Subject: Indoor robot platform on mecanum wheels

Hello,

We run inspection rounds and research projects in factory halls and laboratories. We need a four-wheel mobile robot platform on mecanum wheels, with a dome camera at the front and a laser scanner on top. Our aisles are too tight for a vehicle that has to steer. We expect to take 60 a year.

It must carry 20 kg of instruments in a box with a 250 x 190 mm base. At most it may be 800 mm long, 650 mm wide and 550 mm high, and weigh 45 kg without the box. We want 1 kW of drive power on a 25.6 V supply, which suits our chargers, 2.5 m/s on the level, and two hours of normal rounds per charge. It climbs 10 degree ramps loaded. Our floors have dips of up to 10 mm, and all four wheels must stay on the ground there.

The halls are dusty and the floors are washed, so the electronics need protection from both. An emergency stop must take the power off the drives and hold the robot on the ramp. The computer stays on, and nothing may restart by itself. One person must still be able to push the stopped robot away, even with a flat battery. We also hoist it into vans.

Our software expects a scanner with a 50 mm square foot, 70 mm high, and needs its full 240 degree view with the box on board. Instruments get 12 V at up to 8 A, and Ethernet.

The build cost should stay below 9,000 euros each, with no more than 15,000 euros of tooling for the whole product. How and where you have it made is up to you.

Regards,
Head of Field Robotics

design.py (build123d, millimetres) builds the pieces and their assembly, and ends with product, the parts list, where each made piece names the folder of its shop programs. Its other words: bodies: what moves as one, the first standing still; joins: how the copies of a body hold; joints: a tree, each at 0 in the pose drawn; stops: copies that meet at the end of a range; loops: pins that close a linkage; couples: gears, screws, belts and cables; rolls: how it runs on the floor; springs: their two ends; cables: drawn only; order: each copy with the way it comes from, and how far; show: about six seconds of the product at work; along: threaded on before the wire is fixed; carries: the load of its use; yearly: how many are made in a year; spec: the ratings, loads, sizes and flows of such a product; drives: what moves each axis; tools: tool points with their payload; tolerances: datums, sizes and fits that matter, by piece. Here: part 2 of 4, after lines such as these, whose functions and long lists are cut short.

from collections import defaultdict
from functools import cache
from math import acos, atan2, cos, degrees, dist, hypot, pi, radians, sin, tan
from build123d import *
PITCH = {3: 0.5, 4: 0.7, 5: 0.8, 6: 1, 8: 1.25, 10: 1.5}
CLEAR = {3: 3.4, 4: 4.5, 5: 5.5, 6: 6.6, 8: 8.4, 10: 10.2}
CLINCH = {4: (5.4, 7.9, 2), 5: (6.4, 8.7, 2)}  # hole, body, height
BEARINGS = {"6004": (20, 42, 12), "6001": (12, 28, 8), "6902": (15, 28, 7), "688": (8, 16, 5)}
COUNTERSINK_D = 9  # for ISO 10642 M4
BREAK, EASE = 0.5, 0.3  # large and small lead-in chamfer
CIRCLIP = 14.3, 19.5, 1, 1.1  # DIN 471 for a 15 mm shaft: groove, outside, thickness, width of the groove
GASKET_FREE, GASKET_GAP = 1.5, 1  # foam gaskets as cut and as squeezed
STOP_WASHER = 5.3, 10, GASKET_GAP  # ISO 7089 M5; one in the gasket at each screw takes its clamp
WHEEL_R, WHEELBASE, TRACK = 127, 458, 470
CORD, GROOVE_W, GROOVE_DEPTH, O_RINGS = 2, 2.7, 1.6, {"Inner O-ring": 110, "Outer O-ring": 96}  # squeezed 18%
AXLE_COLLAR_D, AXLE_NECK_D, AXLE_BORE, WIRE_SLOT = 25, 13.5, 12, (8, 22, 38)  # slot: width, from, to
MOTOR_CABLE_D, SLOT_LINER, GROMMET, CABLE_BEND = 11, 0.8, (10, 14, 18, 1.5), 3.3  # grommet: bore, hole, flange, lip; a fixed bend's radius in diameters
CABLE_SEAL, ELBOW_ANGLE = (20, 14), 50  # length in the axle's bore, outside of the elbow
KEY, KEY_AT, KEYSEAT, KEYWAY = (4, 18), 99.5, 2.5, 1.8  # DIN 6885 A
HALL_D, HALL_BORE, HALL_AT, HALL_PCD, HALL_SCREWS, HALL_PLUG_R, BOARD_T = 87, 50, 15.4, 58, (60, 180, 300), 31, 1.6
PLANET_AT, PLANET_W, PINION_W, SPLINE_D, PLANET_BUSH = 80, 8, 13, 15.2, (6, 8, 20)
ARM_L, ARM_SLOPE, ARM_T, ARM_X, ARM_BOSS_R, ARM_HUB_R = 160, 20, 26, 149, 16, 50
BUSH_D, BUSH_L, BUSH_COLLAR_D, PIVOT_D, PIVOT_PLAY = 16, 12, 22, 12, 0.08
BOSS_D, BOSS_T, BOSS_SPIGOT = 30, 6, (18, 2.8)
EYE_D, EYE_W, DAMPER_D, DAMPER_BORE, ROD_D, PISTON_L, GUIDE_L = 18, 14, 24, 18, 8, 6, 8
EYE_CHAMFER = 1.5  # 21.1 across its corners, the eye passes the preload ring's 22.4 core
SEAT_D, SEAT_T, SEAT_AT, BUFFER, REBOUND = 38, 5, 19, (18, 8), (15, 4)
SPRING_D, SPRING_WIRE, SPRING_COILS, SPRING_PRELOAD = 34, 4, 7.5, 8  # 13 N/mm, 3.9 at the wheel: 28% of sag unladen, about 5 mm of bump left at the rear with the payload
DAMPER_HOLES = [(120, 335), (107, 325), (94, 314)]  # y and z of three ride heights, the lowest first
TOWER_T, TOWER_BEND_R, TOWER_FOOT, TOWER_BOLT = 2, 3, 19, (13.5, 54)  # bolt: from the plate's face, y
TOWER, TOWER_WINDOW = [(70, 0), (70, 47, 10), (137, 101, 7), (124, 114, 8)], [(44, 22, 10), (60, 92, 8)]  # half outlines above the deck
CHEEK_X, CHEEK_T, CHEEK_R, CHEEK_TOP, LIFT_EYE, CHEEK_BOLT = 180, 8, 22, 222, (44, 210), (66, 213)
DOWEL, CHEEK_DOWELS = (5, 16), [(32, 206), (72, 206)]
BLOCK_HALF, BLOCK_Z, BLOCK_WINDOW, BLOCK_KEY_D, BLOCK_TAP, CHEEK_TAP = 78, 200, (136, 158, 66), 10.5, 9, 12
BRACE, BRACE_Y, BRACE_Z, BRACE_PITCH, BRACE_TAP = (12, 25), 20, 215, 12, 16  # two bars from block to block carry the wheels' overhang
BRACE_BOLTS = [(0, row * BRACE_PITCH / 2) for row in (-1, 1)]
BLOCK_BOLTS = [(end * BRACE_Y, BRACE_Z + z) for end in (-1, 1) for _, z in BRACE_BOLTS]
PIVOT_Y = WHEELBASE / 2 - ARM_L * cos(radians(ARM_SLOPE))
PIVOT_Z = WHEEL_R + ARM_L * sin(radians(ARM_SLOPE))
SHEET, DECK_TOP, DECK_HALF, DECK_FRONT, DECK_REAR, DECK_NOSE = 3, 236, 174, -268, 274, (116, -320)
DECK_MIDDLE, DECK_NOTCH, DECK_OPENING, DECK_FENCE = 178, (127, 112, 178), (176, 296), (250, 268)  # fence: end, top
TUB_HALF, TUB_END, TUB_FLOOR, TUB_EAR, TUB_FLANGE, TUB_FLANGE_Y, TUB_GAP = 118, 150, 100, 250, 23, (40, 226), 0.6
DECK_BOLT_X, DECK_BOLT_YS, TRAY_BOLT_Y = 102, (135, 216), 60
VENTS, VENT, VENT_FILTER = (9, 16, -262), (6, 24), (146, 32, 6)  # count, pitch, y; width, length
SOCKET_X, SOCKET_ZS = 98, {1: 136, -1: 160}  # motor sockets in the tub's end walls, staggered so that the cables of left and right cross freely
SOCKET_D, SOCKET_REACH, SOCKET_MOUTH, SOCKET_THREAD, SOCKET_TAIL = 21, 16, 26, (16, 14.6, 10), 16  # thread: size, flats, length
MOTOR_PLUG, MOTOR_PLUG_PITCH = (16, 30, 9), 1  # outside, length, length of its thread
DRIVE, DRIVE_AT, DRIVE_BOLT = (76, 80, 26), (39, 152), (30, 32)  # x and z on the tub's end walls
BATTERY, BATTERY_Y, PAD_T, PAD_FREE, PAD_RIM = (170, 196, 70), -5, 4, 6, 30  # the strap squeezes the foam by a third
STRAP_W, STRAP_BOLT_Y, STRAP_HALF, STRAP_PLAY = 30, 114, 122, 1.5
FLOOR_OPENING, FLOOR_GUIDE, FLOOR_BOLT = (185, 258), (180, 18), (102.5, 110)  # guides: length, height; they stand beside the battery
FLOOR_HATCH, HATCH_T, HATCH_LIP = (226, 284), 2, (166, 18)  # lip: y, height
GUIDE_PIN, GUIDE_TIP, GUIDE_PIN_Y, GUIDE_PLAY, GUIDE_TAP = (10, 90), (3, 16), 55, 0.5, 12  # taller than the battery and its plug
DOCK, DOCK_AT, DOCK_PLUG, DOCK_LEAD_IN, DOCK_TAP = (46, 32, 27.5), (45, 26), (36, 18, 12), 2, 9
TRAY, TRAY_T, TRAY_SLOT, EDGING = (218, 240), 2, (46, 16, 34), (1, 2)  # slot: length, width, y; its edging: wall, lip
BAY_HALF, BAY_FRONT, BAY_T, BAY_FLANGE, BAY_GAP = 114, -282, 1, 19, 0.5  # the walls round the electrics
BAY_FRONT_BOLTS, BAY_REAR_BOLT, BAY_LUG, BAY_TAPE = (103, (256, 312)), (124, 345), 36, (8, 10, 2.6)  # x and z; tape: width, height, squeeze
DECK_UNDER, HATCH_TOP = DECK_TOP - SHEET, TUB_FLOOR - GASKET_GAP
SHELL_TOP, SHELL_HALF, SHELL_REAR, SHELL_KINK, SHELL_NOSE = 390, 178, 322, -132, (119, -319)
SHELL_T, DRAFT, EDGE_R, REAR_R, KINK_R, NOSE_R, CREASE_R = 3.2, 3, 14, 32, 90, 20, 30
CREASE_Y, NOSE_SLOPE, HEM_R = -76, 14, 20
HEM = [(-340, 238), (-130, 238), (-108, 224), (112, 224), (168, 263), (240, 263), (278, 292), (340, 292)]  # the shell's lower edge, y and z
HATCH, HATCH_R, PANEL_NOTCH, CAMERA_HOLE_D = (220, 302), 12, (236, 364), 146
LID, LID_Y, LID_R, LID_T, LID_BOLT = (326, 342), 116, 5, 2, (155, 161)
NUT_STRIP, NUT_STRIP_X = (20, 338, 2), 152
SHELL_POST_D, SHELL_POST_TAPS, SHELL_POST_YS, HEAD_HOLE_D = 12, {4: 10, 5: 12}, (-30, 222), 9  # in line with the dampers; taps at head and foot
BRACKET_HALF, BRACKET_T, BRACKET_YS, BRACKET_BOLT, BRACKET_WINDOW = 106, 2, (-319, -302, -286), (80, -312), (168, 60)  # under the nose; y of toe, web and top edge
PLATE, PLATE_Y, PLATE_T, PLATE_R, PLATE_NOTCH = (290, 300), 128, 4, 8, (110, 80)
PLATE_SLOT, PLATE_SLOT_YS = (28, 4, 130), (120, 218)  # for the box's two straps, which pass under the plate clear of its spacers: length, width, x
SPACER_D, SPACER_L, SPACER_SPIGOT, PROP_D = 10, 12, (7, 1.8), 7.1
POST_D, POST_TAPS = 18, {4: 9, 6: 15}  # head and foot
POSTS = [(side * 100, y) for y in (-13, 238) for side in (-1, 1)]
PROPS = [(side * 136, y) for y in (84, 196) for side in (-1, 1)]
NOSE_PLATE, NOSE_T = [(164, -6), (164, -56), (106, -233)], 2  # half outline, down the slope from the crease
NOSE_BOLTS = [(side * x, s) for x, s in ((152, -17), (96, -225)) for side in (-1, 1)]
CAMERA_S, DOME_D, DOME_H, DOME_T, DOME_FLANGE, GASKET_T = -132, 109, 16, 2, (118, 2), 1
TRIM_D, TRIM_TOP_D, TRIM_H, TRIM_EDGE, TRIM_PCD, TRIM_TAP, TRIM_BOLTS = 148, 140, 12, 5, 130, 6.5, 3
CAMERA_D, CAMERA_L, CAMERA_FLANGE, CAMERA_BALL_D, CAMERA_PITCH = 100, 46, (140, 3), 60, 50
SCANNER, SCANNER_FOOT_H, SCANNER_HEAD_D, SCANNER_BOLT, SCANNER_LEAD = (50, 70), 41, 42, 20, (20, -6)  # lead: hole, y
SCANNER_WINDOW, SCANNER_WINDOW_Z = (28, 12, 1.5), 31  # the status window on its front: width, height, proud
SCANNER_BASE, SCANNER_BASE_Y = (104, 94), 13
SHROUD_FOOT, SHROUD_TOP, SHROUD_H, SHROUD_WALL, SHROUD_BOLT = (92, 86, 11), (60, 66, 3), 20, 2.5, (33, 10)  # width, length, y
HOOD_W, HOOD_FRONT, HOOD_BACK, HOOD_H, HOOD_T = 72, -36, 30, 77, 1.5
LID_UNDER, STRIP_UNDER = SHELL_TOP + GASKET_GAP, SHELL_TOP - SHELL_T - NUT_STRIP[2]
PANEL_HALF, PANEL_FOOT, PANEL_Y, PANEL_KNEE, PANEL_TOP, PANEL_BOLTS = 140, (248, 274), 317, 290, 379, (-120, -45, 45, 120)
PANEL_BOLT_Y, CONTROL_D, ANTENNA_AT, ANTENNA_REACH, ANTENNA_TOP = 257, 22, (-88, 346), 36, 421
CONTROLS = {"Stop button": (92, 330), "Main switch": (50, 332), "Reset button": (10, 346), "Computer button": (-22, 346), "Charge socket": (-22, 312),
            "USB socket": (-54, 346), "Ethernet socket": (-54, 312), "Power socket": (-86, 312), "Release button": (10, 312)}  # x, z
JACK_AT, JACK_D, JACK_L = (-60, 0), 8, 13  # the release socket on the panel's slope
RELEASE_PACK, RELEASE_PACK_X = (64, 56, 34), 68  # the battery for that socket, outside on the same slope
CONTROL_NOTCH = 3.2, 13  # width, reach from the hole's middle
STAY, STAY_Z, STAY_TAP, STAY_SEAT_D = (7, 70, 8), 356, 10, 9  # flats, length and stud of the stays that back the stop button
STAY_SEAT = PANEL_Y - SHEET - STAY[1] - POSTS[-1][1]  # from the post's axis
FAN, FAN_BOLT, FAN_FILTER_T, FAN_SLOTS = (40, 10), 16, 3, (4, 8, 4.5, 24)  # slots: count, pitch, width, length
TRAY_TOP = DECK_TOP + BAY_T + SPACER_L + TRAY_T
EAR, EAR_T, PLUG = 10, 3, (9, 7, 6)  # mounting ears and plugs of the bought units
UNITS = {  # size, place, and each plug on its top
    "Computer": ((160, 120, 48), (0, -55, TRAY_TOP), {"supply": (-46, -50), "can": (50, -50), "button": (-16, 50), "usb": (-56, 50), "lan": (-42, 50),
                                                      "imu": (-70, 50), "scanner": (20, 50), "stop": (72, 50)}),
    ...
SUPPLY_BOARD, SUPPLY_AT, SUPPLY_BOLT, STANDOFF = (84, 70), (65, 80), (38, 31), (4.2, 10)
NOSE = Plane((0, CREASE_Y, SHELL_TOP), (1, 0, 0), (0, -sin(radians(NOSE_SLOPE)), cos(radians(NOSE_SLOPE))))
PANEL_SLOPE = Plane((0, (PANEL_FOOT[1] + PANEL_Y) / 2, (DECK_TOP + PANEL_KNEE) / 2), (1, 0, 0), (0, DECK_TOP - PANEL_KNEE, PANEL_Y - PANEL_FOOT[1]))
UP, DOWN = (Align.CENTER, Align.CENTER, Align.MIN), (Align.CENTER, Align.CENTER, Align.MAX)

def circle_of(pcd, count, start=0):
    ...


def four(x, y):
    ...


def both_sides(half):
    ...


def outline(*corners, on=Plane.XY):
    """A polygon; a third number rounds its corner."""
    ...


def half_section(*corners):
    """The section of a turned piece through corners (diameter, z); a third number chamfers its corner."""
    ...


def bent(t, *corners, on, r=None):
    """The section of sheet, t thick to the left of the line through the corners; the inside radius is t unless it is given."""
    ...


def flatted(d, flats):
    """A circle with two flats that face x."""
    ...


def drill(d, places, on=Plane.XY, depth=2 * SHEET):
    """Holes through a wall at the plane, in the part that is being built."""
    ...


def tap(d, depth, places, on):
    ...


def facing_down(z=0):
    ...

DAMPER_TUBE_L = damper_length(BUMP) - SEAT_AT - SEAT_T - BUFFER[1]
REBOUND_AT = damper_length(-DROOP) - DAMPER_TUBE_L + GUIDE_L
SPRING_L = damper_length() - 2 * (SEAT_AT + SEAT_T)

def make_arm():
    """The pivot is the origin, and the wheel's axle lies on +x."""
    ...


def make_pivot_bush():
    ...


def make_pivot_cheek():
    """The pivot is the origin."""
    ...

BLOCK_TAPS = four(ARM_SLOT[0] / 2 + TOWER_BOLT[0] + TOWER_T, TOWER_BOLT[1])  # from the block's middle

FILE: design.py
def make_pivot_block():
    """The origin is the middle of the top face, and +x points outward."""
    width, height, (inner, outer, half) = CHEEK_X - TUB_HALF, DECK_UNDER - BLOCK_Z, BLOCK_WINDOW
    side = Plane((width / 2, 0, -DECK_UNDER), (0, 1, 0), (1, 0, 0))
    with BuildPart() as block:
        with BuildSketch():
            RectangleRounded(width, 2 * BLOCK_HALF, 3)
            with Locations(((inner + outer) / 2 - ARM_X, 0)):
                RectangleRounded(outer - inner, 2 * half, 7, mode=Mode.SUBTRACT)
        extrude(amount=-height)
        tap(5, BLOCK_TAP, BLOCK_TAPS, Plane.XY)
        drill(8, both_sides([LIFT_EYE]), side, CHEEK_X - outer + 1)
        tap(6, CHEEK_TAP, both_sides([CHEEK_BOLT]), side)
        drill(DOWEL[0], both_sides(CHEEK_DOWELS), side, DOWEL[1] - CHEEK_T)
        drill(BLOCK_KEY_D, BLOCK_BOLTS, side, CHEEK_X - outer + 1)
        drill(CLEAR[6], BLOCK_BOLTS, side, width)
    return block.part


DOCK_BOLTS = [(DOCK_AT[0] + side * (DOCK[0] + EAR) / 2, 0) for side in (-1, 1)]


def make_brace():
    """Both braces have the holes for the battery's dock."""
    half = TUB_HALF - SHEET
    with BuildPart() as brace:
        Box(2 * half, *BRACE)
        for side in (-1, 1):
            tap(6, BRACE_TAP, BRACE_BOLTS, Plane((side * half, 0, 0), (0, 1, 0), (side, 0, 0)))
        tap(4, DOCK_TAP, DOCK_BOLTS, facing_down(-BRACE[1] / 2))
    return brace.part


def make_damper_plate():
    """It stands on z = 0 with the face toward the dampers at x = 0; the foot points to +x."""
    face, window = (outline(*both_sides(half), on=Plane.YZ) for half in (TOWER, TOWER_WINDOW))
    with BuildPart() as plate:
        extrude(bent(TOWER_T, (0, SHELL_TOP - DECK_TOP), (0, 0), (TOWER_FOOT + TOWER_T, 0), on=Plane.XZ, r=TOWER_BEND_R), WHEELBASE / 2, both=True)
        extrude(face, 2 * TOWER_FOOT, both=True, mode=Mode.INTERSECT)
        extrude(window, TOWER_FOOT, both=True, mode=Mode.SUBTRACT)
        drill(CLEAR[8], both_sides([(y, z - DECK_TOP) for y, z in DAMPER_HOLES]), Plane.YZ)
        drill(CLEAR[5], [(TOWER_BOLT[0] + TOWER_T, end * TOWER_BOLT[1]) for end in (-1, 1)])
    return plate.part


def make_spring():
    with BuildPart() as spring:
        with BuildSketch():
            Circle(SPRING_D / 2)
            Circle(SPRING_D / 2 - SPRING_WIRE, mode=Mode.SUBTRACT)
        extrude(amount=SPRING_L)
    return spring.part


def damper_eye():
    """The eye and neck at each end of the damper; the damper runs along +z."""
    with BuildPart() as eye:
        Cylinder(EYE_D / 2, EYE_W, rotation=(0, 90, 0))
        chamfer(eye.edges().filter_by(GeomType.CIRCLE), EYE_CHAMFER)
        Cylinder(EYE_W / 2 - 1, SEAT_AT, align=UP)
        drill(8.1, [(0, 0)], Plane.YZ, EYE_W)
    return eye.part


def make_damper_body():
    with BuildPart() as body:
        add(damper_eye())
        revolve(half_section((0, SEAT_AT - 4), (DAMPER_D, SEAT_AT - 4, 1), (DAMPER_D, DAMPER_TUBE_L), (ROD_D + 0.1, DAMPER_TUBE_L), (ROD_D + 0.1, DAMPER_TUBE_L - GUIDE_L),
                             (DAMPER_BORE, DAMPER_TUBE_L - GUIDE_L), (DAMPER_BORE, SEAT_AT + SEAT_T), (0, SEAT_AT + SEAT_T)), Axis.Z)
    return body.part


def make_damper_rod():
    """With spring seat and piston; a rubber ring under the piston ends the droop."""
    piston, seat = REBOUND_AT + REBOUND[1], SEAT_AT + SEAT_T
    with BuildPart() as rod:
        add(damper_eye())
        revolve(half_section((0, SEAT_AT), (SEAT_D, SEAT_AT, 2), (SEAT_D, seat), (ROD_D, seat), (ROD_D, piston), (DAMPER_BORE - 0.1, piston),
                             (DAMPER_BORE - 0.1, piston + PISTON_L), (0, piston + PISTON_L)), Axis.Z)
    return rod.part


# ---------------------------------------------------------------- chassis
DECK_BOLTS = [at for y in DECK_BOLT_YS for at in four(DECK_BOLT_X, y)]
TRAY_BOLTS = four(DECK_BOLT_X, TRAY_BOLT_Y)
FLOOR_BOLTS = [(side * FLOOR_BOLT[0], row * FLOOR_BOLT[1]) for side in (-1, 1) for row in (-1, 0, 1)]
STRAP_BOLTS = [(0, BATTERY_Y + end * STRAP_BOLT_Y) for end in (-1, 1)]
GUIDE_PINS = both_sides([(FLOOR_BOLT[0], GUIDE_PIN_Y)])
SHELL_POSTS = both_sides([(ARM_X, y) for y in SHELL_POST_YS])
BRACKET_BOLTS = both_sides([BRACKET_BOLT])
PANEL_FEET = [(x, PANEL_BOLT_Y) for x in PANEL_BOLTS]
LID_BOLTS = [(side * LID_BOLT[0], LID_Y + row * LID_BOLT[1]) for side in (-1, 1) for row in (-1, 0, 1)]
SCANNER_BOLTS = four(SCANNER_BOLT, SCANNER_BOLT)[::2]
SHROUD_BOLTS = both_sides([SHROUD_BOLT])
SUPPLY_BOLTS = [(SUPPLY_AT[0] + x, SUPPLY_AT[1] + y) for x, y in four(*SUPPLY_BOLT)]


def ear_holes(width, length):
    """A boxed unit has an ear at each end of its longer side."""
    return [(side * (width + EAR) / 2, 0) if width >= length else (0, side * (length + EAR) / 2) for side in (-1, 1)]


def bolts_at(level):
    return [(x + u, y + v) for size, (x, y, z), _ in UNITS.values() if z == level for u, v in ear_holes(*size[:2])]


RELEASE_BOLTS = [(RELEASE_PACK_X + x, y) for x, y in ear_holes(*RELEASE_PACK[:2])]


def make_tub():
    """z = 0 is the underside of the floor. Two guides, bent up from the opening, hold the battery sideways."""
    top, bend, inside = DECK_UNDER - TUB_FLOOR, 2 * SHEET, TUB_HALF - SHEET - TUB_GAP
    lip, (near, far), root, floor, under = TUB_HALF - TUB_FLANGE, TUB_FLANGE_Y, TUB_END - bend, TUB_HALF - bend, top - SHEET - TUB_GAP
    side = outline(*both_sides([(root, -1), (root, bend + SHEET), (TUB_END, bend + SHEET), (TUB_EAR, top - bend, 3),
                                (far, top - bend), (far, top + 1), (near, top + 1), (near, top - bend)]), on=Plane.YZ)
    end = outline(*both_sides([(floor, -1), (floor, bend + SHEET), (inside, bend + SHEET), (inside, under, SHEET), (lip - TUB_GAP, under), (lip - TUB_GAP, top - TUB_GAP)]), on=Plane.XZ)
    with BuildPart() as ends:
        extrude(bent(SHEET, (-TUB_END, top), (-TUB_END, 0), (TUB_END, 0), (TUB_END, top), on=Plane.YZ), TUB_HALF, both=True)
        extrude(end, TUB_EAR, both=True, mode=Mode.INTERSECT)
    with BuildPart() as tub:
        extrude(bent(SHEET, (-lip, top), (-TUB_HALF, top), (-TUB_HALF, 0), (TUB_HALF, 0), (TUB_HALF, top), (lip, top), on=Plane.XZ), TUB_EAR, both=True)
        extrude(side, TUB_EAR, both=True, mode=Mode.INTERSECT)
        add(ends.part)
        drill(CLINCH[4][0], DECK_BOLTS + TRAY_BOLTS, Plane.XY.offset(top))
        with BuildSketch():
            RectangleRounded(*FLOOR_OPENING, 3)
        extrude(amount=SHEET, mode=Mode.SUBTRACT)
        guide, (length, height) = FLOOR_OPENING[0] / 2 - bend + SHEET, FLOOR_GUIDE
        for corners in ([(lip, SHEET), (guide, SHEET), (guide, height)], [(-guide, height), (-guide, SHEET), (-lip, SHEET)]):
            extrude(bent(SHEET, *corners, on=Plane.XZ), length / 2, both=True)
        drill(CLINCH[5][0], FLOOR_BOLTS)
        drill(GUIDE_PIN[0] + GUIDE_PLAY, GUIDE_PINS)
        walls, faces = Plane.YZ.shift_origin((0, 0, -TUB_FLOOR)), Plane.XZ.shift_origin((0, 0, -TUB_FLOOR))
        drill(BOSS_SPIGOT[0] + 0.2, both_sides([(PIVOT_Y, PIVOT_Z)]), walls, TUB_EAR)
        drill(CLEAR[6], BLOCK_BOLTS, walls, TUB_EAR)
        drill(CLEAR[4], both_sides([(DRIVE_AT[0] + x, DRIVE_AT[1] + z) for x, z in four(*DRIVE_BOLT)]), faces, TUB_EAR)
        for hand, z in SOCKET_ZS.items():
            extrude(faces * Pos(hand * SOCKET_X, z) * flatted(SOCKET_THREAD[0] + 0.2, SOCKET_THREAD[1] + 0.2), TUB_EAR, both=True, mode=Mode.SUBTRACT)
    return tub.part


def make_deck():
    """z = 0 is the underside. Two fences close the rear wheel arches."""
    (notch_x, near, far), (fence_end, fence_top), tongue = DECK_NOTCH, DECK_FENCE, DECK_NOSE[0] + 16
    fold, height = DECK_HALF - 2 * SHEET, DECK_FENCE[1] - DECK_UNDER
    half = [(*DECK_NOSE, 10), (tongue, DECK_FRONT, 3), (DECK_HALF, DECK_FRONT, 4), (DECK_HALF, -far, 4), (notch_x, -far, 6), (notch_x, -near, 6), (DECK_MIDDLE, -near, 4),
            (DECK_MIDDLE, near, 4), (notch_x, near, 6), (notch_x, far, 6), (fold, far), (fold, fence_end), (PANEL_HALF, DECK_REAR, 4)]
    with BuildPart() as deck:
        with BuildSketch():
            add(outline(*both_sides(half)))
            RectangleRounded(*DECK_OPENING, 3, mode=Mode.SUBTRACT)
            with Locations((0, VENTS[2])), GridLocations(VENTS[1], 0, VENTS[0], 1):
                SlotOverall(VENT[1], VENT[0], rotation=90, mode=Mode.SUBTRACT)
        extrude(amount=SHEET)
        extrude(bent(SHEET, (-DECK_HALF, height), (-DECK_HALF, 0), (DECK_HALF, 0), (DECK_HALF, height), on=Plane.XZ.offset(-fence_end)), fence_end - far)
        drill(CLEAR[4], DECK_BOLTS)
        drill(SPACER_SPIGOT[0] + 0.2, TRAY_BOLTS)
        drill(CLEAR[6], POSTS)
        drill(CLEAR[5], SHELL_POSTS + both_sides([(ARM_X + x, y) for x, y in BLOCK_TAPS]))
        drill(CLINCH[4][0], PANEL_FEET + BRACKET_BOLTS + bolts_at(DECK_TOP))
    return deck.part


def make_battery_hatch():
    """Six screws in round holes draw it onto the stop washers; its lip is the handle. z = 0 is the upper face."""
    (width, length), (lip, height) = FLOOR_HATCH, HATCH_LIP
    plan = both_sides([(width / 2, -length / 2, 8), (width / 2, length / 2, 8), (width / 4, length / 2, 6), (width / 4, lip + 1)])
    with BuildPart() as hatch:
        extrude(bent(HATCH_T, (-length, -HATCH_T), (lip, -HATCH_T), (lip, height), on=Plane.YZ), width, both=True)
        extrude(outline(*plan), height, both=True, mode=Mode.INTERSECT)
        drill(CLEAR[5], FLOOR_BOLTS + STRAP_BOLTS + GUIDE_PINS)
    return hatch.part


def make_guide_pin():
    """Two stand on the hatch, and lead it through the tub's floor until the battery's plug is in its dock."""
    (d, length), (tip_d, tip_l) = GUIDE_PIN, GUIDE_TIP
    with BuildPart() as pin:
        revolve(half_section((0, 0), (d, 0, BREAK), (d, length - tip_l), (tip_d, length), (0, length)), Axis.Z)
        tap(5, GUIDE_TAP, [(0, 0)], facing_down())
    return pin.part


def make_hatch_gasket():
    with BuildPart() as gasket:
        with BuildSketch():
            RectangleRounded(FLOOR_HATCH[0] - 4, FLOOR_HATCH[1] - 2, 6)
            RectangleRounded(FLOOR_OPENING[0] + 2, FLOOR_OPENING[1] + 2, 3, mode=Mode.SUBTRACT)
        extrude(amount=GASKET_FREE)
        drill(STOP_WASHER[1] + BREAK, FLOOR_BOLTS)
        drill(GUIDE_PIN[0] + GUIDE_PLAY, GUIDE_PINS)
    return gasket.part


def make_battery_pad():
    with BuildPart() as pad:
        with BuildSketch():
            RectangleRounded(*BATTERY[:2], 6)
            RectangleRounded(BATTERY[0] - 2 * PAD_RIM, BATTERY[1] - 2 * PAD_RIM, 6, mode=Mode.SUBTRACT)
        extrude(amount=PAD_FREE)
    return pad.part


def make_battery_strap():
    side, top = BATTERY[1] / 2 + STRAP_PLAY, PAD_T + BATTERY[2]
    with BuildPart() as strap:
        extrude(bent(SHEET, (-STRAP_HALF, 0), (-side, 0), (-side, top), (side, top), (side, 0), (STRAP_HALF, 0), on=Plane.YZ), STRAP_W / 2, both=True)
        drill(CLINCH[5][0], [(x, y - BATTERY_Y) for x, y in STRAP_BOLTS])
    return strap.part


def make_tray():
    with BuildPart() as tray:
        with BuildSketch():
            RectangleRounded(*TRAY, 6)
            with Locations((DOCK_AT[0], TRAY_SLOT[2])):
                SlotOverall(*TRAY_SLOT[:2], mode=Mode.SUBTRACT)
            with Locations(*both_sides([(POSTS[1][0] + POST_D / 2, POSTS[1][1])])):
                SlotCenterToCenter(POST_D, POST_D + 2, mode=Mode.SUBTRACT)
        extrude(amount=TRAY_T)
        drill(CLEAR[4], TRAY_BOLTS)
        drill(CLINCH[4][0], bolts_at(TRAY_TOP))
        drill(STANDOFF[0], SUPPLY_BOLTS)
    return tray.part


def below_shell(drop):
    """y and z of the line that runs so far under the shell's top, from the bay's front to its rear."""
    inset, slope = SHELL_T + drop, radians(NOSE_SLOPE)
    nose = lambda y: (y, SHELL_TOP - inset / cos(slope) - (CREASE_Y - y) * tan(slope))
    return nose, (CREASE_Y + inset * tan(slope / 2), SHELL_TOP - inset)


@cache
def make_bay_wall_left():
    """It stands on the deck between electrics and dampers, and is drawn in place. Flanges go to the deck, the bay's front and the rear panel."""
    t, bend, (nose, crease), (post_x, post_y) = BAY_T, 2 * BAY_T, below_shell(BAY_TAPE[1] - BAY_TAPE[2]), POSTS[1]
    front, rear, foot, lip, end = BAY_FRONT + t, PANEL_Y - SHEET, DECK_TOP + bend, BAY_HALF - BAY_FLANGE, POSTS[-1][1] - POST_D / 2 - 2
    sill, knee, (lug_x, lug_z) = DECK_TOP + SHEET + BAY_GAP, PANEL_KNEE + SHEET, BAY_REAR_BOLT
    side = outline((front + bend, foot), (PANEL_FOOT[0] - 1, foot), (PANEL_FOOT[0] - 1, sill), (PANEL_FOOT[1] - SHEET, sill), (rear - bend, knee), (rear - bend, crease[1]),
                   crease, nose(front + bend), on=Plane.YZ.offset(BAY_HALF - t))
    with BuildPart() as wall:
        extrude(side, t)
        extrude(bent(t, (lip, DECK_TOP), (BAY_HALF, DECK_TOP), (BAY_HALF, sill), on=Plane.XZ.offset(-end)), end - front - 3 * bend)
        extrude(bent(t, (lip, front), (BAY_HALF, front), (BAY_HALF, front + 2 * bend), on=Plane.XY.offset(sill)), nose(front)[1] - t - sill)
        extrude(bent(t, (BAY_HALF + BAY_FLANGE, rear), (BAY_HALF - t, rear), (BAY_HALF - t, rear - 2 * bend), on=Plane.XY.offset(lug_z - BAY_LUG / 2)), BAY_LUG)
        with BuildSketch(Plane.XY.offset(DECK_TOP)):
            with Locations((post_x - POST_D / 2, post_y)):
                SlotCenterToCenter(POST_D, POST_D + 1)
        extrude(amount=t, mode=Mode.SUBTRACT)
        drill(CLEAR[4], [at for at in DECK_BOLTS if at[0] > 0], Plane.XY.offset(DECK_TOP))
        drill(SPACER_SPIGOT[0] + 0.2, [at for at in TRAY_BOLTS if at[0] > 0], Plane.XY.offset(DECK_TOP))
        drill(CLINCH[4][0], [(BAY_FRONT_BOLTS[0], z) for z in BAY_FRONT_BOLTS[1]], Plane.XZ.offset(-front))
        drill(CLINCH[4][0], [BAY_REAR_BOLT], Plane.XZ.offset(-rear))
    return wall.part


def make_bay_wall_right():
    with BuildPart() as wall:
        add(mirror(make_bay_wall_left(), Plane.YZ, mode=Mode.PRIVATE))
    return wall.part


def make_bay_front():
    """Its foot lies on the x axis."""
    nose, _ = below_shell(BAY_TAPE[1] - BAY_TAPE[2])
    with BuildPart() as plate:
        Box(2 * BAY_HALF, nose(BAY_FRONT)[1] - DECK_TOP, BAY_T, align=(Align.CENTER, Align.MIN, Align.MIN))
        drill(CLEAR[4], both_sides([(BAY_FRONT_BOLTS[0], z - DECK_TOP) for z in BAY_FRONT_BOLTS[1]]))
    return plate.part


def make_vent_filter():
    with BuildPart() as mat:
        with BuildSketch():
            RectangleRounded(*VENT_FILTER[:2], 3)
        extrude(amount=VENT_FILTER[2])
    return mat.part


def make_post():
    """The cross hole takes a panel stay; all four posts are alike."""
    length, seat = LID_UNDER - DECK_TOP, Plane((0, STAY_SEAT, STAY_Z - DECK_TOP), (1, 0, 0), (0, 1, 0))
    with BuildPart() as post:
        Cylinder(POST_D / 2, length, align=UP)
        chamfer(post.edges().filter_by(GeomType.CIRCLE), BREAK)
        for (d, depth), end in zip(POST_TAPS.items(), (Plane.XY.offset(length), facing_down())):
            tap(d, depth, [(0, 0)], end)
        drill(STAY_SEAT_D, [(0, 0)], seat.offset(SHEET), SHEET)
        tap(4, STAY_TAP, [(0, 0)], seat)
    return post.part


def make_shell_post():
    """It carries a nut strip of the shell."""
    length = STRIP_UNDER - DECK_TOP
    with BuildPart() as post:
        Cylinder(SHELL_POST_D / 2, length, align=UP)
        chamfer(post.edges().filter_by(GeomType.CIRCLE), BREAK)
        for (d, depth), end in zip(SHELL_POST_TAPS.items(), (Plane.XY.offset(length), facing_down())):
            tap(d, depth, [(0, 0)], end)
    return post.part


def make_nose_bracket():
    """It stands on the deck, and its top flange carries the shell's nose and the nuts of the nose plate's front screws. It is drawn in place."""
    (toe, web, edge), (nose, _) = BRACKET_YS, below_shell(BRACKET_T)
    with BuildPart() as bracket:
        extrude(bent(BRACKET_T, (toe, DECK_TOP), (web, DECK_TOP), nose(web), nose(edge), on=Plane.YZ), BRACKET_HALF, both=True)
        with BuildSketch(Plane.XZ.offset(-web)):
            with Locations((0, (DECK_TOP + nose(web)[1]) / 2)):
                RectangleRounded(*BRACKET_WINDOW, 12)
        extrude(amount=BRACKET_T, mode=Mode.SUBTRACT)
        drill(CLEAR[4], BRACKET_BOLTS, Plane.XY.offset(DECK_TOP))
        drill(CLINCH[4][0], NOSE_BOLTS[2:], NOSE)
    return bracket.part


def make_spacer():
    """Its spigot stands in the sheet below z = 0."""
    spigot, length = SPACER_SPIGOT
    with BuildPart() as spacer:
        revolve(half_section((CLEAR[4], -length), (spigot, -length, EASE), (spigot, 0), (SPACER_D, 0), (SPACER_D, SPACER_L), (CLEAR[4], SPACER_L)), Axis.Z)
    return spacer.part


def make_rear_panel():
    """Drawn where it stands on the deck, with z = 0 at the deck's top."""
    lower, (count, pitch, width, length) = Pos(0, 0, -DECK_TOP), FAN_SLOTS
    face, slope = Plane(lower * Plane.XZ.offset(-PANEL_Y).location), Plane(lower * PANEL_SLOPE.location)
    with BuildPart() as panel:
        extrude(bent(SHEET, (PANEL_FOOT[0], 0), (PANEL_FOOT[1], 0), (PANEL_Y, PANEL_KNEE - DECK_TOP), (PANEL_Y, PANEL_TOP - DECK_TOP), on=Plane.YZ), PANEL_HALF, both=True)
        drill(CLEAR[4], PANEL_FEET)
        drill(CONTROL_D + 0.3, CONTROLS.values(), face)  # 22 mm holes with key notch to IEC 60947-5-1
        with Locations(*(face.location * Pos(*at) for at in CONTROLS.values())):
            Box(*CONTROL_NOTCH, 4 * SHEET, align=(Align.CENTER, Align.MIN, Align.CENTER), mode=Mode.SUBTRACT)
        drill(CLEAR[6], [ANTENNA_AT], face)
        drill(CLEAR[4], [(x, STAY_Z) for x, _ in POSTS[2:]] + both_sides([BAY_REAR_BOLT]), face)
        drill(3, four(FAN_BOLT, FAN_BOLT), slope)
        drill(JACK_D + 0.2, [JACK_AT], slope)
        drill(CLINCH[4][0], RELEASE_BOLTS, slope)
        with BuildSketch(slope):
            with GridLocations(pitch, 0, count, 1):
                SlotOverall(length, width, rotation=90)
        extrude(amount=SHEET, mode=Mode.SUBTRACT)
    return panel.part


def make_supply_board():
    with BuildPart() as board:
        Box(*SUPPLY_BOARD, BOARD_T, align=UP)
        drill(3.2, four(*SUPPLY_BOLT))
    return board.part


# ---------------------------------------------------------------- shell and what it carries
@cache
def shell_form(inset, foot):
    """The shell's outside, or the form that lies the inset inside it, down to the foot."""
    plan = both_sides([SHELL_NOSE, (SHELL_HALF, SHELL_KINK), (SHELL_HALF, SHELL_REAR)])
    upright = lambda form, y: [e for e in form.edges() if abs(e.tangent_at().Z) > 0.9 and abs(e.center().Y - y) < 30]
    with BuildPart() as form:
        with BuildSketch(Plane.XY.offset(foot)):
            Polygon(*plan, align=None)
            offset(amount=(SHELL_TOP - foot) * tan(radians(DRAFT)) - inset / cos(radians(DRAFT)), kind=Kind.INTERSECTION)
        extrude(amount=SHELL_TOP - inset - foot, taper=DRAFT)
        split(bisect_by=NOSE.offset(-inset), keep=Keep.BOTTOM)
        for y, r in ((SHELL_REAR, REAR_R), (SHELL_KINK, KINK_R), (SHELL_NOSE[1], NOSE_R)):
            fillet(upright(form, y), r - inset)
        fillet(form.faces().sort_by(Axis.Z)[-1].edges().sort_by(Axis.Y)[0], CREASE_R - inset)
        top_edges = [e for e in form.edges() if e.bounding_box().min.Z > foot + 1]
        fillet([e for e in top_edges if e.bounding_box().size.X < 2 * SHELL_HALF - 20 or e.center().Y > SHELL_REAR - 10], EDGE_R - inset)
    return form.part


SHELL_FOOT = min(z for _, z in HEM)
CAMERA_Y = NOSE.from_local_coords((0, CAMERA_S, 0)).Y


def hem_waste():
    return outline(HEM[0], *((y, z, HEM_R) for y, z in HEM[1:-1]), HEM[-1], (HEM[-1][0], 0), (HEM[0][0], 0), on=Plane.YZ)


def make_shell():
    with BuildPart() as shell:
        add(shell_form(0, SHELL_FOOT - 5))
        add(shell_form(SHELL_T, SHELL_FOOT - 10), mode=Mode.SUBTRACT)
        extrude(hem_waste(), 2 * SHELL_HALF, both=True, mode=Mode.SUBTRACT)
        with BuildSketch(Plane.XY.offset(SHELL_FOOT)):
            with Locations((0, LID_Y)):
                RectangleRounded(*HATCH, HATCH_R)
            with Locations((0, CAMERA_Y)):
                Circle(CAMERA_HOLE_D / 2)
        extrude(amount=SHELL_TOP, mode=Mode.SUBTRACT)
        with Locations((0, SHELL_REAR, PANEL_NOTCH[1])):
            Box(PANEL_NOTCH[0], 30, SHELL_TOP, align=DOWN, mode=Mode.SUBTRACT)
        drill(CLEAR[4], LID_BOLTS, Plane.XY.offset(SHELL_TOP))
        drill(HEAD_HOLE_D, SHELL_POSTS, Plane.XY.offset(SHELL_TOP))
        drill(CLEAR[4], NOSE_BOLTS, NOSE)
    return shell.part


def make_bay_seal():
    """Foam tape under the shell's top, into which the bay's walls and the rear panel press."""
    (width, height, _), front, rear = BAY_TAPE, BAY_FRONT + BAY_T, PANEL_Y - SHEET / 2
    nose, crease = below_shell(height)
    with BuildPart() as seal:
        with BuildSketch(Plane.XY.offset(DECK_TOP)):
            with Locations((0, (front + rear) / 2)):
                Rectangle(2 * BAY_HALF + width, rear - front + width)
                Rectangle(2 * BAY_HALF - width, rear - front - width, mode=Mode.SUBTRACT)
        extrude(amount=SHELL_TOP - DECK_TOP)
        extrude(outline(nose(front - width), crease, (SHELL_REAR, crease[1]), (SHELL_REAR, SHELL_TOP), (front - width, SHELL_TOP), on=Plane.YZ), SHELL_HALF, both=True, mode=Mode.INTERSECT)
        add(shell_form(SHELL_T, SHELL_FOOT - 10), mode=Mode.INTERSECT)
    return seal.part


def make_nut_strip():
    """Glued under the shell's top, it is screwed onto two posts, and carries the nuts of the lid's screws. Turned over, the left one is the right one."""
    with BuildPart() as strip:
        with BuildSketch():
            RectangleRounded(*NUT_STRIP[:2], 2)
        extrude(amount=NUT_STRIP[2])
        for d, places in ((CLINCH[4][0], LID_BOLTS), (CLEAR[4], SHELL_POSTS)):
            drill(d, [(x - NUT_STRIP_X, y - LID_Y) for x, y in places if x > 0])
    return strip.part


def make_lid():
    with BuildPart() as lid:
        with BuildSketch():
            with Locations((0, LID_Y)):
                RectangleRounded(*LID, LID_R)
        extrude(amount=LID_T)
        drill(CLEAR[4], LID_BOLTS)
        drill(SPACER_SPIGOT[0] + 0.2, POSTS)
        drill(PROP_D, PROPS)
        drill(CLEAR[3], SCANNER_BOLTS + SHROUD_BOLTS)
        drill(GROMMET[1], [(0, SCANNER_LEAD[1])])
    return lid.part


def make_lid_gasket():
    with BuildPart() as gasket:
        with BuildSketch():
            with Locations((0, LID_Y)):
                RectangleRounded(LID[0] - 2, LID[1] - 2, LID_R)
                RectangleRounded(*HATCH, HATCH_R, mode=Mode.SUBTRACT)
        extrude(amount=GASKET_FREE)
        drill(STOP_WASHER[1] + BREAK, LID_BOLTS)
        drill(PROP_D + 3, PROPS)
    return gasket.part

def make_payload_plate():
    half, front, rear, notch = PLATE[0] / 2, PLATE_Y - PLATE[1] / 2, PLATE_Y + PLATE[1] / 2, PLATE_NOTCH[0] / 2
    with BuildPart() as plate:
        extrude(outline(*both_sides([(notch, front + PLATE_NOTCH[1], 2), (notch, front, 4), (half, front, PLATE_R), (half, rear, PLATE_R)])), PLATE_T)
        with BuildSketch():
            with Locations(*both_sides([(PLATE_SLOT[2], y) for y in PLATE_SLOT_YS])):
                SlotOverall(*PLATE_SLOT[:2], rotation=90)
        extrude(amount=PLATE_T, mode=Mode.SUBTRACT)
        with Locations(*((x, y, PLATE_T) for x, y in POSTS + PROPS)):
            CounterSinkHole(CLEAR[4] / 2, COUNTERSINK_D / 2, counter_sink_angle=90)
    return plate.part


def make_nose_plate():
    with BuildPart() as plate:
        extrude(outline(*both_sides([(*at, r) for at, r in zip(NOSE_PLATE, (6, KINK_R - EDGE_R, 8))])), NOSE_T)
        drill(CAMERA_D + 1, [(0, CAMERA_S)])
        drill(CLEAR[4], NOSE_BOLTS + [(x, y + CAMERA_S) for x, y in circle_of(TRIM_PCD, TRIM_BOLTS, 90)])
    return plate.part


def make_trim_ring():
    recess, lip, bore = DOME_FLANGE[0] + 0.5, DOME_FLANGE[1] + GASKET_T - 0.2, DOME_D + 0.6
    with BuildPart() as ring:
        revolve(half_section((recess, 0, BREAK), (TRIM_D, 0), (TRIM_D, TRIM_EDGE), (TRIM_TOP_D, TRIM_H), (bore, TRIM_H, 1), (bore, lip), (recess, lip)), Axis.Z)
        tap(4, TRIM_TAP, circle_of(TRIM_PCD, TRIM_BOLTS, -90), facing_down())
    return ring.part


def make_dome():
    """z = 0 is the underside of the flange."""
    centre = DOME_H - GASKET_T + 0.2
    with BuildPart() as dome:
        Cylinder(DOME_FLANGE[0] / 2, DOME_FLANGE[1], align=UP)
        for r, mode in ((DOME_D / 2, Mode.ADD), (DOME_D / 2 - DOME_T, Mode.SUBTRACT)):
            with BuildSketch(Plane.XZ):
                with BuildLine():
                    Polyline((0, centre + r), (0, 0), (r, 0), (r, centre))
                    CenterArc((0, centre), r, 0, 90)
                make_face()
            revolve(axis=Axis.Z, mode=mode)
    return dome.part


def make_camera_base():
    """z = 0 is the top of the nose plate."""
    (flange, t), floor = CAMERA_FLANGE, -CAMERA_BALL_D / 2
    with BuildPart() as base:
        revolve(half_section((0, -CAMERA_L), (CAMERA_D, -CAMERA_L, 4), (CAMERA_D, -NOSE_T - t), (flange, -NOSE_T - t), (flange, -NOSE_T), (CAMERA_D, -NOSE_T), (CAMERA_D, 0),
                             (CAMERA_D - 6, 0), (CAMERA_D - 6, floor), (12.1, floor), (12.1, floor - 6), (20, floor - 6), (20, floor - 9.2), (0, floor - 9.2)), Axis.Z)
        drill(CLEAR[4], circle_of(TRIM_PCD, TRIM_BOLTS, 90))
        with Locations(*((x, CAMERA_D / 2 - 2, 8 - CAMERA_L) for x in (-8, 8))):
            Box(PLUG[0], 2 * PLUG[2], PLUG[1])
    return base.part


def make_camera_yoke():
    floor, gap = -CAMERA_BALL_D / 2, CAMERA_BALL_D / 2 - 6
    with BuildPart() as yoke:
        revolve(half_section((0, floor - 9.1), (19, floor - 9.1), (19, floor - 6.1), (12, floor - 6.1), (12, floor + 0.1),
                             (CAMERA_D - 10, floor + 0.1), (CAMERA_D - 10, floor + 8, 3), (0, floor + 8)), Axis.Z)
        for side in (-1, 1):
            with BuildSketch(Plane.YZ.offset(side * gap)):
                with Locations((0, DOME_H)):
                    Circle(14)
                    Rectangle(28, DOME_H - floor - 4, align=(Align.CENTER, Align.MAX))
            extrude(amount=side * 10)
        drill(10.1, [(0, DOME_H)], Plane.YZ, CAMERA_D)
    return yoke.part


def make_camera_head():
    """It tilts about x, and looks along +z."""
    width = CAMERA_BALL_D - 12.2
    with BuildPart() as head:
        Sphere(CAMERA_BALL_D / 2)
        Box(width, CAMERA_BALL_D + 2, CAMERA_BALL_D + 2, mode=Mode.INTERSECT)
        Cylinder(5, width + 20, rotation=(0, 90, 0))
        Cylinder(15, CAMERA_BALL_D / 2 + 5, align=UP)
        drill(22, [(0, 0)], Plane.XY.offset(CAMERA_BALL_D / 2 + 5), 3)
    return head.part


def make_scanner_base():
    with BuildPart() as base:
        with BuildSketch():
            with Locations((0, SCANNER_BASE_Y)):
                RectangleRounded(*SCANNER_BASE, 3)
        extrude(amount=SHEET)
        drill(CLEAR[3], SCANNER_BOLTS + SHROUD_BOLTS)
        drill(SCANNER_LEAD[0], [(0, SCANNER_LEAD[1])])
    return base.part


def make_scanner_shroud():
    def frustum(inset, top):
        with BuildPart() as form:
            for (width, length, y), z in ((SHROUD_FOOT, 0), (SHROUD_TOP, top)):
                with BuildSketch(Plane.XY.offset(z)):
                    with Locations((0, y)):
                        RectangleRounded(width - 3 * inset, length - 2 * inset, 4 - inset)
            loft()
        return form.part

    with BuildPart() as shroud:
        add(frustum(0, SHROUD_H))
        add(frustum(SHROUD_WALL, SHROUD_H - SHROUD_WALL), mode=Mode.SUBTRACT)
        with Locations(*SHROUD_BOLTS):
            Cylinder(4, SHROUD_H, align=UP)
        add(frustum(0, SHROUD_H), mode=Mode.INTERSECT)
        with Locations((0, -SCANNER[0] / 2 - 0.5, 0)):
            Box(SCANNER[0] + 1, SCANNER[0] / 2 + HOOD_BACK + 1, 3 * SHROUD_H, align=(Align.CENTER, Align.MIN, Align.CENTER), mode=Mode.SUBTRACT)
        drill(2.3, SHROUD_BOLTS, depth=9)
    return shroud.part


def make_scanner_hood():
    half, neck = HOOD_W / 2, SCANNER[0] / 2
    with BuildPart() as hood:
        extrude(bent(HOOD_T, (-neck, 0), (HOOD_BACK, 0), (HOOD_BACK, HOOD_H), (HOOD_FRONT, HOOD_H), on=Plane.YZ), half, both=True)
        extrude(outline(*both_sides([(neck, -1), (neck, SHROUD_H + 1, 2), (half, SHROUD_H + 1, 2), (half, HOOD_H + 1)]), on=Plane.XZ), HOOD_W, both=True, mode=Mode.INTERSECT)
        fillet(hood.edges().filter_by(Axis.Z).group_by(Axis.Y)[0], 3)
        drill(CLEAR[3], SCANNER_BOLTS)
        drill(SCANNER_LEAD[0], [(0, SCANNER_LEAD[1])])
    return hood.part


def make_scanner():
    (side, height), foot = SCANNER, SCANNER_FOOT_H
    with BuildPart() as scanner:
        with BuildSketch():
            RectangleRounded(side, side, 4)
        extrude(amount=foot)
        revolve(half_section((0, foot), (SCANNER_HEAD_D + 4, foot), (SCANNER_HEAD_D, height - 6), (SCANNER_HEAD_D, height, 2), (0, height)), Axis.Z)
        revolve(half_section((0, foot - 11.1), (12, foot - 11.1), (12, foot - 7.9), (6.1, foot - 7.9), (6.1, foot),
                             (SCANNER_HEAD_D - 4, foot), (SCANNER_HEAD_D - 4, height - 3), (0, height - 3)), Axis.Z, mode=Mode.SUBTRACT)
        with BuildSketch(Plane.XZ.offset(side / 2)):
            with Locations((0, SCANNER_WINDOW_Z)):
                RectangleRounded(*SCANNER_WINDOW[:2], 2)
        extrude(amount=SCANNER_WINDOW[2])
        drill(3, SCANNER_BOLTS)
        drill(4, [(0, 0)], depth=foot)  # the mirror motor's lead
    return scanner.part


def make_scanner_mirror():
    with BuildPart() as rotor:
        revolve(half_section((0, -11), (11, -11), (11, -8), (6, -8), (6, 0.1), (22, 0.1), (22, 25), (0, 25)), Axis.Z)
        split(bisect_by=Plane((0, 0, 13), z_dir=(0, -1, 1)), keep=Keep.BOTTOM)
    return rotor.part


# ---------------------------------------------------------------- bought electrics
def make_unit(name, fins=0):
    """A boxed unit with two mounting ears, its keyed plugs on top, and cooling fins if it has them."""
    (width, length, height), _, plugs = UNITS[name]
    with BuildPart() as unit:
        with BuildSketch():
            RectangleRounded(width, length, 3)
        extrude(amount=height)
        Box(max(width, length) + 2 * EAR, min(width - 8, length - 8, 40), EAR_T, (0, 0, 0 if width >= length else 90), UP)
        drill(CLEAR[4], ear_holes(width, length))
        if fins:
            with Locations((0, 0, height)), GridLocations(width / (fins + 1), 0, fins, 1):
                Box(width / (fins + 1) - 2, length - 40, 8, align=DOWN, mode=Mode.SUBTRACT)
        with Locations(*((x, y, height) for x, y in plugs.values())):
            Box(*PLUG, align=UP)
    return unit.part


def make_servo_drive():
    """Its base, z = 0, lies on the tub's wall; the plugs point to +y."""
    with BuildPart() as drive:
        Box(*DRIVE, align=UP)
        chamfer(drive.faces().sort_by(Axis.Z)[-1].edges(), 2)
        with Locations((0, DRIVE[1] / 2, DRIVE[2] / 2)):
            Box(DRIVE[0] - 8, 2 * PLUG[2], 12)
        drill(4, four(*DRIVE_BOLT), depth=9)
    return drive.part


def make_battery():
    """Its plug points up."""
    with BuildPart() as battery:
        Box(*BATTERY, align=UP)
        fillet(battery.edges(), 4)
        with Locations((DOCK_AT[0], DOCK_AT[1] - BATTERY_Y, BATTERY[2])):
            Box(*DOCK_PLUG, align=UP)
        chamfer(battery.faces().sort_by(Axis.Z)[-1].edges(), DOCK_LEAD_IN / 2)
    return battery.part


def make_battery_dock():
    """It hangs under the rear brace by two ears at z = 0; its floating socket faces down."""
    (width, _, height), (plug_w, plug_l, plug_h) = DOCK, DOCK_PLUG
    floor = HATCH_TOP + PAD_T + BATTERY[2] + plug_h + 1 - (BRACE_Z - BRACE[1] / 2)
    with BuildPart() as dock:
        with Locations((0, DOCK_AT[1] - BRACE_Y)):
            Box(*DOCK, align=DOWN)
            with Locations((0, 0, floor)):
                Box(plug_w + 0.6, plug_l + 0.6, height, align=DOWN, mode=Mode.SUBTRACT)
        chamfer(dock.faces().sort_by(Axis.Z)[0].inner_wires()[0].edges(), DOCK_LEAD_IN)
        Box(width + 2 * EAR, BRACE[0], EAR_T, align=DOWN)
        drill(CLEAR[4], [(x - DOCK_AT[0], y) for x, y in DOCK_BOLTS])
    return dock.part


def make_release_battery():
    """It frees the brakes when the main pack is flat. z = 0 lies on the rear panel; its lead is clipped to it, and is not drawn."""
    width, length, height = RELEASE_PACK
    with BuildPart() as pack:
        Box(width, length, height, align=UP)
        chamfer(pack.faces().sort_by(Axis.Z)[-1].edges(), 2)
        Box(width + 2 * EAR, 30, EAR_T, align=UP)
        drill(CLEAR[4], ear_holes(width, length))
    return pack.part


def make_control(head_d, head_h, body_l, mouth=None):
    """A 22 mm panel part; z = 0 is the face that bears on the panel, and the head stands on +z."""
    with BuildPart() as control:
        revolve(half_section((0, -body_l), (CONTROL_D - 3, -body_l), (CONTROL_D - 3, -12), (CONTROL_D, -12), (CONTROL_D, 0), (CONTROL_D + 6, 0), (CONTROL_D + 6, 3, 0.8), (0, 3)), Axis.Z)
        if head_h:
            revolve(half_section((0, 3), (16, 3), (16.5, head_h / 2), (head_d, head_h / 2), (head_d, head_h, head_h / 5), (0, head_h)), Axis.Z)
        if mouth:
            with Locations((0, 0, 3)):
                Box(*mouth, 10, align=DOWN, mode=Mode.SUBTRACT)
    return control.part


def make_main_switch():
    """It comes from behind the panel; z = 0 is its shoulder, and a lug keeps it from turning."""
    with BuildPart() as switch:
        Box(44, 44, 30, align=DOWN)
        Cylinder(CONTROL_D / 2, 12, align=UP)
        Box(CONTROL_NOTCH[0] - 0.4, CONTROL_NOTCH[1] - 0.4, SHEET - 0.5, align=(Align.CENTER, Align.MAX, Align.MIN))
        Box(6, 18, 28, align=UP)
    return switch.part


def make_antenna():
    """An elbow on an M6 bulkhead; z = 0 bears on the panel, and the whip points to +y."""
    rise = ANTENNA_TOP - ANTENNA_AT[1]
    with BuildPart() as antenna:
        revolve(half_section((0, -11), (6, -11), (6, 0), (10, 0), (10, ANTENNA_REACH + 5, 2), (0, ANTENNA_REACH + 5)), Axis.Z)
        with Locations(Pos(0, 0, ANTENNA_REACH) * Rot(-90, 0, 0)):
            Cone(3.5, 2.2, rise, align=UP)
    return antenna.part


def make_fan():
    size, depth = FAN
    with BuildPart() as fan:
        with BuildSketch():
            RectangleRounded(size, size, 3)
            Circle(size / 2 - 2, mode=Mode.SUBTRACT)
            Circle(size / 4)
            with PolarLocations(size / 3, 7):
                Rectangle(size / 3.5, 3)
        extrude(amount=depth)
        drill(CLEAR[3], four(FAN_BOLT, FAN_BOLT), depth=depth)
    return fan.part


def make_fan_filter():
    with BuildPart() as mat:
        with BuildSketch():
            RectangleRounded(FAN[0], FAN[0], 3)
        extrude(amount=FAN_FILTER_T)
        drill(CLEAR[3], four(FAN_BOLT, FAN_BOLT))
    return mat.part


# ---------------------------------------------------------------- standard parts
def make_ring(bore, outside, length, eased=None):
    """Bushes, seals, gaskets and round nuts; the edges of one diameter may be eased."""
    with BuildPart() as ring:
        with BuildSketch():
            Circle(outside / 2)
            Circle(bore / 2, mode=Mode.SUBTRACT)
        extrude(amount=length)
        if eased:
            chamfer([e for e in ring.edges().filter_by(GeomType.CIRCLE) if abs(2 * e.radius - eased) < 0.01], EASE)
    return ring.part


def make_planet_bush():
    bore, outside, length = PLANET_BUSH
    return make_ring(bore, outside + 0.025, length, outside + 0.025)  # sold as r7


def make_bearing_ring(size, outer):
    bore, outside, width = BEARINGS[size]
    race = 0.32 * (outside - bore)
    return make_ring(bore + race + 0.2, outside, width, outside) if outer else make_ring(bore, bore + race, width, bore)


def make_screw(kind, d, length):
    head = {"ISO4762": [(1.5 * d + 1, 0), (1.5 * d + 1, d, d / 10), (0, d)],
            "ISO7380": [(wide := {3: 5.7, 4: 7.6, 5: 9.5, 6: 10.5, 8: 14}.get(d, 1.9 * d), 0), (wide, 0.08 * d), (0.8 * wide, 0.36 * d), (0.45 * wide, 0.55 * d), (0, 0.55 * d)],
            "ISO10642": [(2.24 * d, 0), (0, 0)]}[kind]
    with BuildPart() as screw:
        revolve(half_section((0, -length), (d, -length, d / 10), (d, -0.62 * d if kind == "ISO10642" else 0), *head), Axis.Z)
        with BuildSketch(Plane.XY.offset(head[-1][1])):
            RegularPolygon(0.31 * d, 6, major_radius=False)
        extrude(amount=-0.35 * d, mode=Mode.SUBTRACT)
    return screw.part


def make_tapping_screw():
    """ISO 7049, 2.9 x 13."""
    with BuildPart() as screw:
        revolve(half_section((0, -13), (0.6, -13), (2.9, -10.7), (2.9, 0), (5.5, 0), (5.5, 1.4), (3.6, 2.4), (0, 2.4)), Axis.Z)
    return screw.part


def make_shoulder_screw():
    """ISO 7379, 12 x 70, with an M10 end."""
    shoulder = CHEEK_X + CHEEK_T - TUB_HALF
    with BuildPart() as screw:
        revolve(half_section((0, -shoulder - 16), (10, -shoulder - 16, 1), (10, -shoulder), (PIVOT_D, -shoulder), (PIVOT_D, 0), (18, 0), (18, 9, 1), (0, 9)), Axis.Z)
        with BuildSketch(Plane.XY.offset(9)):
            RegularPolygon(3, 6, major_radius=False)
        extrude(amount=-5, mode=Mode.SUBTRACT)
    return screw.part


def make_eye_bolt():
    """DIN 580 M8, with a long shank; the ring's axis lies along y."""
    with BuildPart() as eye:
        revolve(half_section((0, -25), (8, -25, 0.8), (8, 0), (20, 0), (20, 2.5), (11, 6), (0, 6)), Axis.Z)
        with Locations((0, 0, 18.5)):
            Torus(14, 4, rotation=(90, 0, 0))
    return eye.part


def make_nut(d, flats, height, collar=0):
    with BuildPart() as nut:
        with BuildSketch():
            RegularPolygon(flats / 2, 6, major_radius=False)
        extrude(amount=height)
        Cylinder(0.46 * flats, height + collar, align=UP)
        drill(d, [(0, 0)], depth=height + collar)
    return nut.part


def make_clinch_nut(d):
    shank, body, height = CLINCH[d]
    with BuildPart() as nut:
        revolve(half_section((d, -0.9), (shank, -0.9), (shank, 0), (body, 0), (body, height), (d, height)), Axis.Z)
    return nut.part


def make_motor_socket():
    """An angled socket: z = 0 bears on the wall, the contacts' tails lie below it, and the coupling ring faces +x."""
    (d, flats, length), (plug_d, _, plug_thread), mouth = SOCKET_THREAD, MOTOR_PLUG, Plane((SOCKET_MOUTH, 0, SOCKET_REACH), (0, 1, 0), (1, 0, 0))
    with BuildPart() as socket:
        Box(SOCKET_D, SOCKET_D, SOCKET_REACH + SOCKET_D / 2, align=UP)
        chamfer(socket.faces().sort_by(Axis.Z)[-1].edges().sort_by(Axis.X)[0], SOCKET_D / 3)
        with Locations(mouth):
            Cylinder(SOCKET_D / 2 - BREAK, SOCKET_MOUTH, align=DOWN)
        extrude(flatted(d, flats), -length)
        Cylinder(flats / 2 - EASE, SOCKET_TAIL, align=DOWN)
        drill(plug_d, [(0, 0)], mouth, plug_thread + 1)
    return socket.part


def make_motor_plug():
    """It is moulded on the motor's cable, which leaves at +z; below z = 0 is the thread for the socket's ring."""
    d, length, threaded = MOTOR_PLUG
    with BuildPart() as plug_body:
        revolve(half_section((0, -threaded), (d, -threaded, BREAK), (d, length / 2), (MOTOR_CABLE_D + 2, length), (MOTOR_CABLE_D, length), (MOTOR_CABLE_D, length / 2), (0, length / 2)), Axis.Z)
    return plug_body.part


def make_jack():
    """For a 5.5 x 2.1 plug; z = 0 bears on the panel."""
    with BuildPart() as jack:
        revolve(half_section((0, -JACK_L), (6.5, -JACK_L), (6.5, -8), (JACK_D, -8), (JACK_D, 0), (10, 0), (10, 2), (5.6, 2), (5.6, -7), (2, -7), (2, 0), (0, 0)), Axis.Z)
    return jack.part


def make_grommet():
    """z = 0 is the underside of the sheet; its barb is pushed through from above."""
    bore, hole, flange, lip = GROMMET
    with BuildPart() as grommet:
        revolve(half_section((bore, -lip), (hole - 1, -lip), (hole + lip, 0), (hole, 0), (hole, LID_T), (flange, LID_T), (flange, LID_T + lip, BREAK), (bore, LID_T + lip)), Axis.Z)
    return grommet.part


def make_cable_seal():
    """A sleeve in the axle's bore, and below z = 0 an elbow that turns the cable toward the arm's pivot."""
    inside, outside = CABLE_SEAL
    with BuildPart() as seal:
        add(make_ring(MOTOR_CABLE_D, AXLE_BORE, inside))
        with BuildSketch():
            Circle(outside / 2)
            Circle(MOTOR_CABLE_D / 2, mode=Mode.SUBTRACT)
        revolve(axis=Axis((CABLE_BEND * MOTOR_CABLE_D, 0, 0), (0, -1, 0)), revolution_arc=ELBOW_ANGLE)
    return seal.part


def make_circlip():
    bore, outside, t, _ = CIRCLIP
    with BuildPart() as clip:
        add(make_ring(bore, outside, t))
        Box(outside, 2, t, align=(Align.MIN, Align.CENTER, Align.MIN), mode=Mode.SUBTRACT)
    return clip.part


def make_dowel():
    with BuildPart() as dowel:
        Cylinder(DOWEL[0] / 2, DOWEL[1], align=UP)
        chamfer(dowel.edges().filter_by(GeomType.CIRCLE), BREAK)
    return dowel.part


def make_slot_grommet():
    """It lines the axle's wire slot, and is drawn where it sits on the axle."""
    (width, start, end), wall = WIRE_SLOT, SLOT_LINER
    with BuildPart() as grommet:
        with BuildSketch(Plane.YZ.offset(AXLE_COLLAR_D / 2)):
            with Locations((0, (start + end) / 2)):
                SlotOverall(end - start, width, rotation=90)
                SlotOverall(end - start - 2 * wall, width - 2 * wall, rotation=90, mode=Mode.SUBTRACT)
        extrude(amount=-(AXLE_COLLAR_D - AXLE_BORE) / 2)
    return grommet.part


def make_slot_edging():
    """A channel of rubber round the tray's slot; z = 0 is the underside of the sheet."""
    (length, width, _), (wall, lip) = TRAY_SLOT, EDGING
    with BuildPart() as edging:
        for grow, z, height in ((lip, -wall, wall), (0, 0, TRAY_T), (lip, TRAY_T, wall)):
            with BuildSketch(Plane.XY.offset(z)):
                SlotOverall(length + 2 * grow, width + 2 * grow)
                SlotOverall(length - 2 * wall, width - 2 * wall, mode=Mode.SUBTRACT)
            extrude(amount=height)
    return edging.part


def make_panel_stay():
    """A hexagon spacer; its stud lies below z = 0."""
    flats, length, stud = STAY
    with BuildPart() as stay:
        with BuildSketch():
            RegularPolygon(flats / 2, 6, major_radius=False)
        extrude(amount=length)
        revolve(half_section((0, -stud), (4, -stud, 0.4), (4, 0), (0, 0)), Axis.Z)
        tap(4, STAY_TAP, [(0, 0)], Plane.XY.offset(length))
    return stay.part


def make_o_ring(bore):
    with BuildPart() as ring:
        Torus((bore + CORD) / 2, CORD / 2)
    return ring.part


def make_key():
    with BuildPart() as key:
        with BuildSketch():
            SlotOverall(KEY[1], KEY[0])
        extrude(amount=KEY[0])
    return key.part


# ---------------------------------------------------------------- the list of pieces
SHAPES, PIECES = {}, {}
ALUMINIUM, FORMABLE = "aluminium 6061-T6", "aluminium 5052-H32"
PLATE_STEEL, ALLOY_STEEL, CASE_STEEL = "structural steel S355", "alloy steel 42CrMo4", "case-hardening steel 16MnCr5"


def made(name, make, material, finish, **more):
    SHAPES[name], PIECES[name] = make, {"folder": name.lower().replace(" ", "_"), "material": material, "finish": finish, **more}


def bought(name, make, title, finish=None, grams=None, **more):
    SHAPES[name], PIECES[name] = make, {"bought": title, **({"finish": finish} if finish else {}), **({"grams": grams} if grams else {}), **more}


def thread(d, start, end, male=False, pitch=None):
    return {"male": male, "d": d, "pitch": pitch or PITCH[d], "from": list(start), "to": list(end)}


def taps(d, places, z0, z1):
    return [thread(d, (*at, z0), (*at, z1)) for at in places]


made("Shell", make_shell, "ABS", "#161616 plastic")
made("Lid", make_lid, FORMABLE, "aluminium")
made("Payload plate", make_payload_plate, ALUMINIUM, "aluminium")
made("Nose plate", make_nose_plate, FORMABLE, "aluminium")
made("Trim ring", make_trim_ring, ALUMINIUM, "white paint")
made("Scanner base", make_scanner_base, FORMABLE, "aluminium")
made("Scanner shroud", make_scanner_shroud, "PA12", "black plastic")
made("Scanner hood", make_scanner_hood, FORMABLE, "aluminium")
made("Post", make_post, ALUMINIUM, "aluminium")
made("Shell post", make_shell_post, ALUMINIUM, "aluminium")
made("Nose bracket", make_nose_bracket, FORMABLE, "aluminium")
made("Spacer", make_spacer, ALUMINIUM, "aluminium")
made("Tub", make_tub, FORMABLE, "black paint")
made("Deck", make_deck, FORMABLE, "black paint")
made("Rear panel", make_rear_panel, FORMABLE, "black paint")
made("Tray", make_tray, FORMABLE, "aluminium")
made("Bay wall left", make_bay_wall_left, FORMABLE, "aluminium")
made("Bay wall right", make_bay_wall_right, FORMABLE, "aluminium")
made("Bay front", make_bay_front, FORMABLE, "aluminium")
made("Nut strip", make_nut_strip, FORMABLE, "aluminium")
made("Lid gasket", make_lid_gasket, "foam", "black foam")
made("Hatch gasket", make_hatch_gasket, "foam", "black foam")
made("Vent filter", make_vent_filter, "foam", "black foam")
made("Battery hatch", make_battery_hatch, FORMABLE, "black paint")
made("Guide pin", make_guide_pin, ALUMINIUM, "aluminium")
made("Battery strap", make_battery_strap, FORMABLE, "aluminium")
made("Battery pad", make_battery_pad, "foam", "black foam")
made("Supply board", make_supply_board, "FR4", "green plastic")
made("Pivot block", make_pivot_block, ALUMINIUM, "black paint")
made("Brace", make_brace, ALUMINIUM, "aluminium")
made("Pivot cheek", make_pivot_cheek, ALUMINIUM, "aluminium")
made("Damper plate", make_damper_plate, PLATE_STEEL, "zinc steel")
made("Arm", make_arm, ALUMINIUM, "black paint")
made("Pivot bush", make_pivot_bush, "phosphor bronze", "bronze")
